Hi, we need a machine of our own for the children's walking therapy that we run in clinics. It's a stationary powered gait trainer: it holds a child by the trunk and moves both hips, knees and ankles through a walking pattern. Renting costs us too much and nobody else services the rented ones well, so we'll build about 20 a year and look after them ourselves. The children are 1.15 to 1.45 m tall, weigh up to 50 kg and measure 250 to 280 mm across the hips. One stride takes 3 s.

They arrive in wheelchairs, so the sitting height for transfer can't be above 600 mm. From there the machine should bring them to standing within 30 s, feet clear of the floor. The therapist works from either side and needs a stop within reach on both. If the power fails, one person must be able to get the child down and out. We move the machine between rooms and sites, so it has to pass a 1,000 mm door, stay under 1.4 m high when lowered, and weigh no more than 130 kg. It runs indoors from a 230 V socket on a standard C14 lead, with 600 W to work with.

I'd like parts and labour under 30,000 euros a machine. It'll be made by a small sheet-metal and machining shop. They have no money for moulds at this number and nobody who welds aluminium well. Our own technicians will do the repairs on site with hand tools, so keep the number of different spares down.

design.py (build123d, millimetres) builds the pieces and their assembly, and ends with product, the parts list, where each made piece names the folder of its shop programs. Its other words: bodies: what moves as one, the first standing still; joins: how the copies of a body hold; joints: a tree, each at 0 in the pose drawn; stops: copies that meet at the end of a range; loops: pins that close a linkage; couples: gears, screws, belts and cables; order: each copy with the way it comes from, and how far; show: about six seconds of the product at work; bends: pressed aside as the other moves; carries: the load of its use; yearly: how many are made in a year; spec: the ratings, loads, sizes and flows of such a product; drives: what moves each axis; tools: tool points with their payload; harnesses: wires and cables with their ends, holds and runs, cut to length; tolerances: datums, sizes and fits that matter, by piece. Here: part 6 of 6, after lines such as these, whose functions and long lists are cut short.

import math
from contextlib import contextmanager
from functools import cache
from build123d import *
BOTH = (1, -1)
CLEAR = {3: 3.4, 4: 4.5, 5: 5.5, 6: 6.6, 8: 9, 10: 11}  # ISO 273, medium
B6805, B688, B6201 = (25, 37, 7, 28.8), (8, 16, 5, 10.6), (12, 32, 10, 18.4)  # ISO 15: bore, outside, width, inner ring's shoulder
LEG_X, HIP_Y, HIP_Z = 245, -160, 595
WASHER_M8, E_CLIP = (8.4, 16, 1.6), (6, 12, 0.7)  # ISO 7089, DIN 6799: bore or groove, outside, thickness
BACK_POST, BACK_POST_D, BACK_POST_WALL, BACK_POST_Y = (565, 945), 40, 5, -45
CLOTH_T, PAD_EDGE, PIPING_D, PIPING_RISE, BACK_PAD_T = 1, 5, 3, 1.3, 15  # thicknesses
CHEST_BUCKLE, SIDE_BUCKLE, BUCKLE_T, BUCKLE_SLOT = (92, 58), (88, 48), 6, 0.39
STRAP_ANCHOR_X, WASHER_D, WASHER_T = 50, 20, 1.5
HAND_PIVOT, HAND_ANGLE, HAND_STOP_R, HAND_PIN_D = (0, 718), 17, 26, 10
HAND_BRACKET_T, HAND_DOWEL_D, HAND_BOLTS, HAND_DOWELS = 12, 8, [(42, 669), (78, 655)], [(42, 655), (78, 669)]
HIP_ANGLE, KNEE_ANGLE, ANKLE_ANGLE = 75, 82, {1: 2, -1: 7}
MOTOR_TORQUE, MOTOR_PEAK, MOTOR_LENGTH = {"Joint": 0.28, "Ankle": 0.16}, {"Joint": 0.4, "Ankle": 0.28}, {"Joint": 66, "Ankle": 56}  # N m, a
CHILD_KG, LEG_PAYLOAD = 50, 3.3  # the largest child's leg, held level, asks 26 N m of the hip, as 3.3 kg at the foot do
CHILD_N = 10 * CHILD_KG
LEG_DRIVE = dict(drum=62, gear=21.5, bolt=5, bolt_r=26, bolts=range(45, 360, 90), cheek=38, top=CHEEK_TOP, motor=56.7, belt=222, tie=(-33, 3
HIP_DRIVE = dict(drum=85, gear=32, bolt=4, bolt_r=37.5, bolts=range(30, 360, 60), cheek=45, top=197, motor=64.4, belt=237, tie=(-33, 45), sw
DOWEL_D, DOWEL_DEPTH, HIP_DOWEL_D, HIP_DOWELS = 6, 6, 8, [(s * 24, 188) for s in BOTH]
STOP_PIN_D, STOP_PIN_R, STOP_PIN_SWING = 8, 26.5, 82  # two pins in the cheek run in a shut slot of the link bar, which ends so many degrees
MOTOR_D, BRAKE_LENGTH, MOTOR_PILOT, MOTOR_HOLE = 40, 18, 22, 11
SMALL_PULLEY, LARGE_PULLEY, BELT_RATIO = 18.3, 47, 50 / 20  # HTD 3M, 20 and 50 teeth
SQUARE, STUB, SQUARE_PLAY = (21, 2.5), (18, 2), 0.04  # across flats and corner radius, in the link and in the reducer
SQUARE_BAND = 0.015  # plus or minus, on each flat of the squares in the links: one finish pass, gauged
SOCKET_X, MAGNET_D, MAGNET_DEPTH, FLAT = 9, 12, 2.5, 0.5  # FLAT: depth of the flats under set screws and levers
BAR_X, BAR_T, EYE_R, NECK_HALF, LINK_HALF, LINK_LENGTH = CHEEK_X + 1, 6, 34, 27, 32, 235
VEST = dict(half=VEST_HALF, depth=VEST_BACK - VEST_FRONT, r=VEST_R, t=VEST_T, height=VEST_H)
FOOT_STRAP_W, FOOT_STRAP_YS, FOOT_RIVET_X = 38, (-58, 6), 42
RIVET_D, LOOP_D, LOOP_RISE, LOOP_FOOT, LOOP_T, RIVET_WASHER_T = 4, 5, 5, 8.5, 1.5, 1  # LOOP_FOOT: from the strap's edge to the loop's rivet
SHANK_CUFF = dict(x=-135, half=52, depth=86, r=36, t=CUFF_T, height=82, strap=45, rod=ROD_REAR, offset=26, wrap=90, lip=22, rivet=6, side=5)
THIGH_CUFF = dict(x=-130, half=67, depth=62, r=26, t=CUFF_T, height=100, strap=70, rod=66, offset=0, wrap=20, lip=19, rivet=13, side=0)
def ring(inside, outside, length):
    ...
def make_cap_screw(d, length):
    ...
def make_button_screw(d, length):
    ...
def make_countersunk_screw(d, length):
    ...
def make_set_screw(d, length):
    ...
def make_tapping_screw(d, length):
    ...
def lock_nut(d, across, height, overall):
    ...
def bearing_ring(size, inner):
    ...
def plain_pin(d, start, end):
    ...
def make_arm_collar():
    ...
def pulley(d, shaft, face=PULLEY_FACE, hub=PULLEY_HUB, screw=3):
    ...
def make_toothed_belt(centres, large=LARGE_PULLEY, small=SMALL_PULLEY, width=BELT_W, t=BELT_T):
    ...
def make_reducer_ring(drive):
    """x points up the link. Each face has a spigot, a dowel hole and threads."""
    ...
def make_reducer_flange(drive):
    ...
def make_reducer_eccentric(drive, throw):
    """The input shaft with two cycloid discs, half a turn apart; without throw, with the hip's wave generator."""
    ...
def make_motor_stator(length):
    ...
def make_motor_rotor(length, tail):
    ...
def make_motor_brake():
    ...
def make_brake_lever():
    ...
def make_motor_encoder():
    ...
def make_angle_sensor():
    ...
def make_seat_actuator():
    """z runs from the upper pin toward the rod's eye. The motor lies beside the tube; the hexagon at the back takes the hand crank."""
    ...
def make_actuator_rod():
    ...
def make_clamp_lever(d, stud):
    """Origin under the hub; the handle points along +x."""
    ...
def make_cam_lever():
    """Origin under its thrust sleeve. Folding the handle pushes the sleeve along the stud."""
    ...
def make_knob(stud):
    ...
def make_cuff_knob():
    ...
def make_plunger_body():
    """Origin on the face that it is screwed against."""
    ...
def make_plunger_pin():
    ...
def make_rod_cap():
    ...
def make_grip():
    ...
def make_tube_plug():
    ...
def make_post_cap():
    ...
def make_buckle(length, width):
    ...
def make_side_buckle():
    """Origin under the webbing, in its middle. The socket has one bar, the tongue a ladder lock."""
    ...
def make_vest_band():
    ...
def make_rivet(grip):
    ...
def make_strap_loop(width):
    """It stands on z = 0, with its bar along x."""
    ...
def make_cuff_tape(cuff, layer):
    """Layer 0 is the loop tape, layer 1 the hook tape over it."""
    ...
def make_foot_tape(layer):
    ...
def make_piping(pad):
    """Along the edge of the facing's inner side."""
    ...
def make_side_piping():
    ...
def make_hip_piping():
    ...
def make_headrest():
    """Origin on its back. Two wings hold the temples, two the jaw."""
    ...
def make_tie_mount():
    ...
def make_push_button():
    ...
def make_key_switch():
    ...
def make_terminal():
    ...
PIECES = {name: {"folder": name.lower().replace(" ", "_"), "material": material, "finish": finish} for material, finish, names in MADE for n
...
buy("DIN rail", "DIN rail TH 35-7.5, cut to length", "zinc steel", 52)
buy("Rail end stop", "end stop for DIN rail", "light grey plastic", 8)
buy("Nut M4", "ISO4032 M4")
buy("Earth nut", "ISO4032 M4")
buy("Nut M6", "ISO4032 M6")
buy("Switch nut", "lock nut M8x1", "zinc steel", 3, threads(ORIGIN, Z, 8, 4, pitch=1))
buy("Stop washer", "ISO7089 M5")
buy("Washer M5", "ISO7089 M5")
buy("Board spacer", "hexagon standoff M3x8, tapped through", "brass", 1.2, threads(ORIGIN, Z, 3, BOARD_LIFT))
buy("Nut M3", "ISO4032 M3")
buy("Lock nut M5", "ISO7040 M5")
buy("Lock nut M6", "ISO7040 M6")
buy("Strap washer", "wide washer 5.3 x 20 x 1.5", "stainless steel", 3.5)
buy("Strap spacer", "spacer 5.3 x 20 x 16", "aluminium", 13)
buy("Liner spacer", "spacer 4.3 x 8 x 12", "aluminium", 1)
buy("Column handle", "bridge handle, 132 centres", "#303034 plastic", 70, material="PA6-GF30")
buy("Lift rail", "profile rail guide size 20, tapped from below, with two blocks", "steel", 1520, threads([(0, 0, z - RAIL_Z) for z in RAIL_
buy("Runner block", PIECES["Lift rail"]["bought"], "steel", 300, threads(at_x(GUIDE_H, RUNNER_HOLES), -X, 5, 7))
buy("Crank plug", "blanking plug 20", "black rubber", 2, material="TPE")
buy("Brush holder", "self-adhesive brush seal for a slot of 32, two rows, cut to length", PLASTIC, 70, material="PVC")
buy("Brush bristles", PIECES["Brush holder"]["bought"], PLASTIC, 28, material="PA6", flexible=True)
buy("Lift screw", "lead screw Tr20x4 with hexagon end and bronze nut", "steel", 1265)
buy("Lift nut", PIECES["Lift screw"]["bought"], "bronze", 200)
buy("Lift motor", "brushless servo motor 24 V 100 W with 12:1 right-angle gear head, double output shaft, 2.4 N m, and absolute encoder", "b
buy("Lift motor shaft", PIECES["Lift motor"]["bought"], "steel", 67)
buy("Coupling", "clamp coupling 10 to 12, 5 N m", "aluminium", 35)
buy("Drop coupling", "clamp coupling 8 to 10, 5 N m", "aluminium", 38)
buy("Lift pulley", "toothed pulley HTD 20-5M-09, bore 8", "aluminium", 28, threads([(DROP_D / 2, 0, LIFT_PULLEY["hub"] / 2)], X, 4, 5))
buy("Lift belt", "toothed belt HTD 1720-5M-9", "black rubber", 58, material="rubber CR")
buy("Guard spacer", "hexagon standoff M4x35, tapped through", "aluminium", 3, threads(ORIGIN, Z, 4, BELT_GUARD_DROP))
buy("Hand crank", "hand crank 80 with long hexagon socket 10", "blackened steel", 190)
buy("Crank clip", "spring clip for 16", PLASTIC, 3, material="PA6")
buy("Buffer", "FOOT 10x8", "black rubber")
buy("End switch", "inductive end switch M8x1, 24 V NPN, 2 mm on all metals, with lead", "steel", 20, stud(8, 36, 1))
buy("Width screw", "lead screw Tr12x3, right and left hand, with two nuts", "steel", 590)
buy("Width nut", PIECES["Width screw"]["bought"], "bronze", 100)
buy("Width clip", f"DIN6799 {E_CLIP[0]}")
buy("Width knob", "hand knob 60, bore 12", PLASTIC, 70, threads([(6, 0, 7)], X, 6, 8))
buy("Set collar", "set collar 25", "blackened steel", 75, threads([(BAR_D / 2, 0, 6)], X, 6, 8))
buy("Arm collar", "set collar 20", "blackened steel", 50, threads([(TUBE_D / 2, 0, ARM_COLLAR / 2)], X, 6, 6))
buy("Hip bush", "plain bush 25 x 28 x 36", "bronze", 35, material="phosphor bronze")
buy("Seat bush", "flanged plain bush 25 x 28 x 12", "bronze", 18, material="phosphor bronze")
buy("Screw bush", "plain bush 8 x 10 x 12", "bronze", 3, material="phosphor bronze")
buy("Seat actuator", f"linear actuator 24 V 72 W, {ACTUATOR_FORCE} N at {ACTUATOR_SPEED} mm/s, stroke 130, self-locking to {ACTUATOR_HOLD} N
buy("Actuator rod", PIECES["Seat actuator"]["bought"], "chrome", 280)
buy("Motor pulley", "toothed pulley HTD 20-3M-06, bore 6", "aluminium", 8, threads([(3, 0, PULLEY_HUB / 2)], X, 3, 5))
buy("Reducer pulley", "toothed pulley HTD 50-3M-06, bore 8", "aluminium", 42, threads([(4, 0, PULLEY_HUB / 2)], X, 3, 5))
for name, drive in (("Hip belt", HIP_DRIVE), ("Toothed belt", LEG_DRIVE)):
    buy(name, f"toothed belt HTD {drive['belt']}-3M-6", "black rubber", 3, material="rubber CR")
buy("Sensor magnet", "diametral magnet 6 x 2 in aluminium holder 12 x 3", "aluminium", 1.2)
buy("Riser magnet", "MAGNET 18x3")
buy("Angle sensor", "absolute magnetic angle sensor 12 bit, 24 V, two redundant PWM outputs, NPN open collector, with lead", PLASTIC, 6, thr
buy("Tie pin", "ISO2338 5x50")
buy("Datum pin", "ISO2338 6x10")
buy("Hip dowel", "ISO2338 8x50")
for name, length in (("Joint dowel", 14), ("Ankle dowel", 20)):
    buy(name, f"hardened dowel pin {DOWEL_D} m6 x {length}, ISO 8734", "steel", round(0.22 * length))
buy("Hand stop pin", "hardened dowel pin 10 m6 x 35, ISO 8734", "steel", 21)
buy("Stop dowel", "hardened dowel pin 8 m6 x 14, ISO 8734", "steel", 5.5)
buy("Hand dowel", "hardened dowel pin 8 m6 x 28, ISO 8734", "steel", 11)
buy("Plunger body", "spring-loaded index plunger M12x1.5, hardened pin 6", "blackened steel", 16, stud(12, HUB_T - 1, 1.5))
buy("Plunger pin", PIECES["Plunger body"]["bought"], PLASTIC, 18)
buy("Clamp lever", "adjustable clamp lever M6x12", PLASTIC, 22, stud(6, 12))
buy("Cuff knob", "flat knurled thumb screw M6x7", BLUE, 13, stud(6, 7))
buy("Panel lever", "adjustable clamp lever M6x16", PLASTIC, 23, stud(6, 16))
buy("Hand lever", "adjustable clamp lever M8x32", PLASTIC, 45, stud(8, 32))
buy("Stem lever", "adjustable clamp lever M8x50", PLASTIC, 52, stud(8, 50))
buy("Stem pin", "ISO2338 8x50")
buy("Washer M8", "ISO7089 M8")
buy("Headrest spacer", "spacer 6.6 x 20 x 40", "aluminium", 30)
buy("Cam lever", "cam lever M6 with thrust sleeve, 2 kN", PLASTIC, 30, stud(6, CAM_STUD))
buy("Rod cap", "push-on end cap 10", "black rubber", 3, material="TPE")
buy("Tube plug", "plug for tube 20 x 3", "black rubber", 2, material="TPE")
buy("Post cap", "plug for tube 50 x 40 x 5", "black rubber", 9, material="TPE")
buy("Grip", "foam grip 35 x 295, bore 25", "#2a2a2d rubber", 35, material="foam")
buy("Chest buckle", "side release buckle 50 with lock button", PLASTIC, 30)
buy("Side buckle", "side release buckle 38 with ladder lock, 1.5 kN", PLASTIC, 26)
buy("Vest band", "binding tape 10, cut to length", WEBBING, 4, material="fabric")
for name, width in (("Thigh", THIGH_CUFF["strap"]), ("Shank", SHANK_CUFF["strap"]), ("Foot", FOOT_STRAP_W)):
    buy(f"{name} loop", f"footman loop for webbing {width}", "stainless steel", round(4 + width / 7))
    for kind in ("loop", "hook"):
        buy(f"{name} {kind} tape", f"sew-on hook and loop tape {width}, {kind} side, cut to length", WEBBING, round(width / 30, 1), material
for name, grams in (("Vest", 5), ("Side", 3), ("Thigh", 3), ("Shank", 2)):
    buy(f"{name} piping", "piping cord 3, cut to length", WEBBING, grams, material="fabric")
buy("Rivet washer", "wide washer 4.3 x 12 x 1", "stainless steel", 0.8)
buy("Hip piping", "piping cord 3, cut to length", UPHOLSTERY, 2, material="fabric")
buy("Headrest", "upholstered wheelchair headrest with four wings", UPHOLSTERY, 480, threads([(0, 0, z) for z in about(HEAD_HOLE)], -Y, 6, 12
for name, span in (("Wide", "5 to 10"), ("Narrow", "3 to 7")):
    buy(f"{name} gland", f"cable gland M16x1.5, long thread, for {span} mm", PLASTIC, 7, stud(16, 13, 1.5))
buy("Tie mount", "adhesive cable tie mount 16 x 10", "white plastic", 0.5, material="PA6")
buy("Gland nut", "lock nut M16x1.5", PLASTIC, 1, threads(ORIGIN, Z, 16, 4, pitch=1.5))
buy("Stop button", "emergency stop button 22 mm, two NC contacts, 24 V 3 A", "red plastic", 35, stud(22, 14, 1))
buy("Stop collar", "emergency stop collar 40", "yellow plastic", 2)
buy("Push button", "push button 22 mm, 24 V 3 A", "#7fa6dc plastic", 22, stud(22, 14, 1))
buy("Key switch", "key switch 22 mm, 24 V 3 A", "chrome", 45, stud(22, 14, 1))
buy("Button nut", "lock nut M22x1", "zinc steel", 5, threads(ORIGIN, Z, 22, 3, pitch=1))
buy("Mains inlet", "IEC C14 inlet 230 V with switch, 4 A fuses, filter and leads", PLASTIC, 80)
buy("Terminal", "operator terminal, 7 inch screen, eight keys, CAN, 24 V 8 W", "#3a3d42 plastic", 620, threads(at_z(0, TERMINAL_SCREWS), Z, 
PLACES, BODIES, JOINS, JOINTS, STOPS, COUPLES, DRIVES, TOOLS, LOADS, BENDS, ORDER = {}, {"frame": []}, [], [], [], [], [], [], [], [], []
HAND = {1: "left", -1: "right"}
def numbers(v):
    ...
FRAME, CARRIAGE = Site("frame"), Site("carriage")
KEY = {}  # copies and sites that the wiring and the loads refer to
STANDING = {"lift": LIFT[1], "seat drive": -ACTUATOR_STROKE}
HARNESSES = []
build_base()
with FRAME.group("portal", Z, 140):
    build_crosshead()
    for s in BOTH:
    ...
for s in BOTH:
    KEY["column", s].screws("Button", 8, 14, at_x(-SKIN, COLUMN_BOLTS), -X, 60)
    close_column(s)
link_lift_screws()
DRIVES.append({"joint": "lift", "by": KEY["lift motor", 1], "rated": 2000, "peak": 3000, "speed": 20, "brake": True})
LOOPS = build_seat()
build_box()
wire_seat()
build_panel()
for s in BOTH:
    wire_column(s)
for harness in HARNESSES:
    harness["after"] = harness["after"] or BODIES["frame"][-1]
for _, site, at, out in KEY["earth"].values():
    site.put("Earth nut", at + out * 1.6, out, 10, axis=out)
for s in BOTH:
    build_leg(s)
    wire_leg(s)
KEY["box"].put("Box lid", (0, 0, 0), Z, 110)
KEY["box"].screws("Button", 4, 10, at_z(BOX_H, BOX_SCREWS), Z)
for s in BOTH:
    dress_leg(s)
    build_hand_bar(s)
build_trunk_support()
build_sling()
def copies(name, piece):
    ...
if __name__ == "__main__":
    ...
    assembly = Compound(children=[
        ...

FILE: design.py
        *copies("Seat actuator", make_seat_actuator()),  # Seat actuator
        *copies("Actuator rod", make_actuator_rod()),  # Actuator rod
        *copies("Arm collar", make_arm_collar()),  # Arm collar
        *copies("Panel lever", make_clamp_lever(6, 16)),  # Panel lever
        *copies("Washer M5", ring(5.3, 10, 1)),  # Washer M5
        *copies("Terminal", make_terminal()),  # Terminal
        *copies("Push button", make_push_button()),  # Push button
        *copies("Key switch", make_key_switch()),  # Key switch
        *copies("Tube plug", make_tube_plug()),  # Tube plug
        *copies("Tie mount", make_tie_mount()),  # Tie mount
        *copies("Hip reducer ring", make_reducer_ring(HIP_DRIVE)),  # Hip reducer ring
        *copies("Hip reducer flange", make_reducer_flange(HIP_DRIVE)),  # Hip reducer flange
        *copies("Hip reducer eccentric", make_reducer_eccentric(HIP_DRIVE, 0)),  # Hip reducer eccentric
        *copies("Tie pin", plain_pin(5, 0, 50)),  # Tie pin
        *copies("Joint dowel", plain_pin(DOWEL_D, 0, 14)),  # Joint dowel
        *copies("Ankle dowel", plain_pin(DOWEL_D, 0, 20)),  # Ankle dowel
        *copies("Stop dowel", plain_pin(STOP_PIN_D, 0, 14)),  # Stop dowel
        *copies("Hip dowel", plain_pin(HIP_DOWEL_D, 0, 50)),  # Hip dowel
        *copies("Joint bearing outer", bearing_ring(B6805, inner=False)),  # Joint bearing outer
        *copies("Joint bearing inner", bearing_ring(B6805, inner=True)),  # Joint bearing inner
        *copies("Sensor magnet", plain_pin(MAGNET_D, 0, 3)),  # Sensor magnet
        *copies("Input bearing outer", bearing_ring(B688, inner=False)),  # Input bearing outer
        *copies("Input bearing inner", bearing_ring(B688, inner=True)),  # Input bearing inner
        *copies("Joint motor brake", make_motor_brake()),  # Joint motor brake
        *copies("Brake lever", make_brake_lever()),  # Brake lever
        *copies("Joint motor stator", make_motor_stator(MOTOR_LENGTH["Joint"])),  # Joint motor stator
        *copies("Joint motor rotor", make_motor_rotor(MOTOR_LENGTH["Joint"], BRAKE_LENGTH)),  # Joint motor rotor
        *copies("Joint motor encoder", make_motor_encoder()),  # Joint motor encoder
        *copies("Motor pulley", pulley(SMALL_PULLEY, 6)),  # Motor pulley
        *copies("Reducer pulley", pulley(LARGE_PULLEY, 8)),  # Reducer pulley
        *copies("Hip belt", make_toothed_belt(HIP_DRIVE["motor"])),  # Hip belt
        *copies("Toothed belt", make_toothed_belt(LEG_DRIVE["motor"])),  # Toothed belt
        *copies("Angle sensor", make_angle_sensor()),  # Angle sensor
        *copies("Knee reducer ring", make_reducer_ring(LEG_DRIVE)),  # Knee reducer ring
        *copies("Knee reducer flange", make_reducer_flange(LEG_DRIVE)),  # Knee reducer flange
        *copies("Knee reducer eccentric", make_reducer_eccentric(LEG_DRIVE, 0.5)),  # Knee reducer eccentric
        *copies("Stop washer", ring(5.3, 10, 1)),  # Stop washer
        *copies("Ankle reducer ring", make_reducer_ring(LEG_DRIVE)),  # Ankle reducer ring
        *copies("Ankle reducer flange", make_reducer_flange(LEG_DRIVE)),  # Ankle reducer flange
        *copies("Ankle reducer eccentric", make_reducer_eccentric(LEG_DRIVE, 0.5)),  # Ankle reducer eccentric
        *copies("Ankle motor stator", make_motor_stator(MOTOR_LENGTH["Ankle"])),  # Ankle motor stator
        *copies("Ankle motor rotor", make_motor_rotor(MOTOR_LENGTH["Ankle"], 0)),  # Ankle motor rotor
        *copies("Ankle motor encoder", make_motor_encoder()),  # Ankle motor encoder
        *copies("Riser magnet", plain_pin(18, 0, 3)),  # Riser magnet
        *copies("Lock nut M6", lock_nut(6, 10, 5.2, 7)),  # Lock nut M6
        *copies("Foot knob", make_knob(160)),  # Foot knob
        *copies("Toe knob", make_knob(50)),  # Toe knob
        *copies("Rod cap", make_rod_cap()),  # Rod cap
        *copies("Lock knob", make_knob(20)),  # Lock knob
        *copies("Cuff knob", make_cuff_knob()),  # Cuff knob
        *copies("Cam lever", make_cam_lever()),  # Cam lever
        *copies("Clamp lever", make_clamp_lever(6, 12)),  # Clamp lever
        *copies("Hand stop pin", plain_pin(HAND_PIN_D, 0, 35)),  # Hand stop pin
        *copies("Hand dowel", plain_pin(HAND_DOWEL_D, 0, 28)),  # Hand dowel
        *copies("Grip", make_grip()),  # Grip
        *copies("Hand lever", make_clamp_lever(8, 32)),  # Hand lever
        *copies("Plunger body", make_plunger_body()),  # Plunger body
        *copies("Plunger pin", make_plunger_pin()),  # Plunger pin
        *copies("Post cap", make_post_cap()),  # Post cap
        *copies("Headrest", make_headrest()),  # Headrest
        *copies("Headrest spacer", ring(CLEAR[6], 20, BACK_POST_D)),  # Headrest spacer
        *copies("Stem pin", plain_pin(8, 0, 50)),  # Stem pin
        *copies("Washer M8", ring(*WASHER_M8)),  # Washer M8
        *copies("Stem lever", make_clamp_lever(8, 50)),  # Stem lever
        *copies("Strap washer", ring(5.3, WASHER_D, WASHER_T)),  # Strap washer
        *copies("Lock nut M5", lock_nut(5, 8, 4.7, 6.2)),  # Lock nut M5
        *copies("Strap spacer", ring(5.3, WASHER_D, BACK_PAD_T + CLOTH_T)),  # Strap spacer
        *copies("Chest buckle", make_buckle(*CHEST_BUCKLE)),  # Chest buckle
        *copies("Side buckle", make_side_buckle()),  # Side buckle
        *copies("Side piping", make_side_piping()),  # Side piping
        *copies("Hip piping", make_hip_piping()),  # Hip piping
        *copies("Vest piping", make_piping(VEST)),  # Vest piping
        *copies("Vest band", make_vest_band()),  # Vest band
        *copies("Thigh piping", make_piping(THIGH_CUFF)),  # Thigh piping
        *copies("Shank piping", make_piping(SHANK_CUFF)),  # Shank piping
        *copies("Thigh loop", make_strap_loop(THIGH_CUFF["strap"])),  # Thigh loop
        *copies("Shank loop", make_strap_loop(SHANK_CUFF["strap"])),  # Shank loop
        *copies("Foot loop", make_strap_loop(FOOT_STRAP_W)),  # Foot loop
        *copies("Thigh loop tape", make_cuff_tape(THIGH_CUFF, 0)),  # Thigh loop tape
        *copies("Thigh hook tape", make_cuff_tape(THIGH_CUFF, 1)),  # Thigh hook tape
        *copies("Shank loop tape", make_cuff_tape(SHANK_CUFF, 0)),  # Shank loop tape
        *copies("Shank hook tape", make_cuff_tape(SHANK_CUFF, 1)),  # Shank hook tape
        *copies("Foot loop tape", make_foot_tape(0)),  # Foot loop tape
        *copies("Foot hook tape", make_foot_tape(1)),  # Foot hook tape
        *copies("Rivet washer", ring(4.3, 12, RIVET_WASHER_T)),  # Rivet washer
        *copies("Rivet 4x4.5", make_rivet(4.5)),  # Rivet 4x4.5
        *copies("Rivet 4x5.5", make_rivet(5.5)),  # Rivet 4x5.5
        *copies("Rivet 4x6", make_rivet(6)),  # Rivet 4x6
        *copies("Rivet 4x7", make_rivet(7)),  # Rivet 4x7
        *copies("Button screw M3x5", make_button_screw(3, 5)),  # Button screw M3x5
        *copies("Button screw M3x6", make_button_screw(3, 6)),  # Button screw M3x6
        *copies("Button screw M3x8", make_button_screw(3, 8)),  # Button screw M3x8
        *copies("Button screw M3x10", make_button_screw(3, 10)),  # Button screw M3x10
        *copies("Button screw M3x22", make_button_screw(3, 22)),  # Button screw M3x22
        *copies("Button screw M4x6", make_button_screw(4, 6)),  # Button screw M4x6
        *copies("Button screw M4x8", make_button_screw(4, 8)),  # Button screw M4x8
        *copies("Button screw M4x10", make_button_screw(4, 10)),  # Button screw M4x10
        *copies("Button screw M4x12", make_button_screw(4, 12)),  # Button screw M4x12
        *copies("Button screw M4x16", make_button_screw(4, 16)),  # Button screw M4x16
        *copies("Button screw M4x20", make_button_screw(4, 20)),  # Button screw M4x20
        *copies("Button screw M5x8", make_button_screw(5, 8)),  # Button screw M5x8
        *copies("Button screw M5x10", make_button_screw(5, 10)),  # Button screw M5x10
        *copies("Button screw M5x12", make_button_screw(5, 12)),  # Button screw M5x12
        *copies("Button screw M5x16", make_button_screw(5, 16)),  # Button screw M5x16
        *copies("Button screw M5x20", make_button_screw(5, 20)),  # Button screw M5x20
        *copies("Button screw M5x35", make_button_screw(5, 35)),  # Button screw M5x35
        *copies("Button screw M6x12", make_button_screw(6, 12)),  # Button screw M6x12
        *copies("Button screw M8x12", make_button_screw(8, 12)),  # Button screw M8x12
        *copies("Button screw M8x14", make_button_screw(8, 14)),  # Button screw M8x14
        *copies("Button screw M8x25", make_button_screw(8, 25)),  # Button screw M8x25
        *copies("Button screw M8x70", make_button_screw(8, 70)),  # Button screw M8x70
        *copies("Button screw M10x25", make_button_screw(10, 25)),  # Button screw M10x25
        *copies("Cap screw M3x12", make_cap_screw(3, 12)),  # Cap screw M3x12
        *copies("Cap screw M4x12", make_cap_screw(4, 12)),  # Cap screw M4x12
        *copies("Cap screw M4x25", make_cap_screw(4, 25)),  # Cap screw M4x25
        *copies("Cap screw M5x18", make_cap_screw(5, 18)),  # Cap screw M5x18
        *copies("Cap screw M5x20", make_cap_screw(5, 20)),  # Cap screw M5x20
        *copies("Cap screw M5x65", make_cap_screw(5, 65)),  # Cap screw M5x65
        *copies("Cap screw M6x20", make_cap_screw(6, 20)),  # Cap screw M6x20
        *copies("Cap screw M6x60", make_cap_screw(6, 60)),  # Cap screw M6x60
        *copies("Countersunk screw M4x12", make_countersunk_screw(4, 12)),  # Countersunk screw M4x12
        *copies("Countersunk screw M4x16", make_countersunk_screw(4, 16)),  # Countersunk screw M4x16
        *copies("Countersunk screw M5x12", make_countersunk_screw(5, 12)),  # Countersunk screw M5x12
        *copies("Countersunk screw M5x16", make_countersunk_screw(5, 16)),  # Countersunk screw M5x16
        *copies("Countersunk screw M6x16", make_countersunk_screw(6, 16)),  # Countersunk screw M6x16
        *copies("Countersunk screw M6x20", make_countersunk_screw(6, 20)),  # Countersunk screw M6x20
        *copies("Set screw M3x5", make_set_screw(3, 5)),  # Set screw M3x5
        *copies("Set screw M4x6", make_set_screw(4, 6)),  # Set screw M4x6
        *copies("Set screw M4x16", make_set_screw(4, 16)),  # Set screw M4x16
        *copies("Set screw M5x5", make_set_screw(5, 5)),  # Set screw M5x5
        *copies("Set screw M6x6", make_set_screw(6, 6)),  # Set screw M6x6
        *copies("Set screw M6x8", make_set_screw(6, 8)),  # Set screw M6x8
        *copies("Set screw M6x10", make_set_screw(6, 10)),  # Set screw M6x10
        *copies("Set screw M6x12", make_set_screw(6, 12)),  # Set screw M6x12
        *copies("Set screw M6x16", make_set_screw(6, 16)),  # Set screw M6x16
        *copies("Set screw M6x25", make_set_screw(6, 25)),  # Set screw M6x25
        *copies("Tapping screw 3.5x16", make_tapping_screw(3.5, 16)),  # Tapping screw 3.5x16
        *copies("Tapping screw 3.5x45", make_tapping_screw(3.5, 45)),  # Tapping screw 3.5x45
    ])


def legs(left, right):
    """Joint values for flexion angles (hip, knee, ankle) of both legs."""
    return {f"{HAND[s]} {joint}": angle - drawn for s, angles in ((1, left), (-1, right)) for joint, angle, drawn in zip(RATIO, angles, (HIP_ANGLE, KNEE_ANGLE, ANKLE_ANGLE[s]))}


def close_square(plane, play=0):
    """The four flats of a square that drives a link."""
    reach = (SQUARE[0] - play) / 2
    return {"features": [{"at": numbers(plane.origin + way * (s * reach)), "place": SQUARE_BAND} for way in (plane.x_dir, plane.y_dir) for s in BOTH]}


GAIT = [(22, 5, 0), (4, 12, 6), (-11, 25, -15), (20, 62, 2)]  # heel strike, mid stance, toe off, mid swing

product = {
    "name": "Gait trainer for children",
    "yearly": 20,
    "pieces": PIECES,
    "bodies": BODIES,
    "joins": JOINS,
    "joints": JOINTS,
    "stops": STOPS,
    "loops": LOOPS,
    "couples": COUPLES,
    "bends": BENDS,
    "drives": DRIVES,
    "tools": TOOLS + [{"on": KEY["back"], "at": [0, HIP_Y, HIP_Z], "payload_kg": CHILD_KG}],
    "harnesses": HARNESSES,
    "tolerances": {
        **{name: close_square(Plane.XY.offset(BAR_X + BAR_T / 2), SQUARE_PLAY) for name in ("Joint shaft", "Idle hub")},
        "Link bar": close_square(Plane.YZ.offset(BAR_T / 2)),
        "Ankle plate": close_square(Plane.YZ),
    },
    "order": ORDER,
    "carries": [{"on": [KEY[support]], "newtons": CHILD_N} for support in ("seat", "saddle")],
    "show": [
        {"move": {"lift": 200}, "seconds": 0.7},
        {"move": {**STANDING, "lift": 400, **legs((45, 50, 5), (45, 50, 5))}, "seconds": 0.9},
        *[{"move": legs(GAIT[k % 4], GAIT[(k + 2) % 4]), "seconds": 0.5} for k in range(8)],
        {"move": legs((HIP_ANGLE, KNEE_ANGLE, ANKLE_ANGLE[1]), (HIP_ANGLE, KNEE_ANGLE, ANKLE_ANGLE[-1])), "seconds": 0.7},
        {"move": {"lift": 0, "seat drive": 0}, "seconds": 1},
    ],
    "spec": {"grams": 100000, "volts": 230, "watts": 600, "loads": LOADS},
}
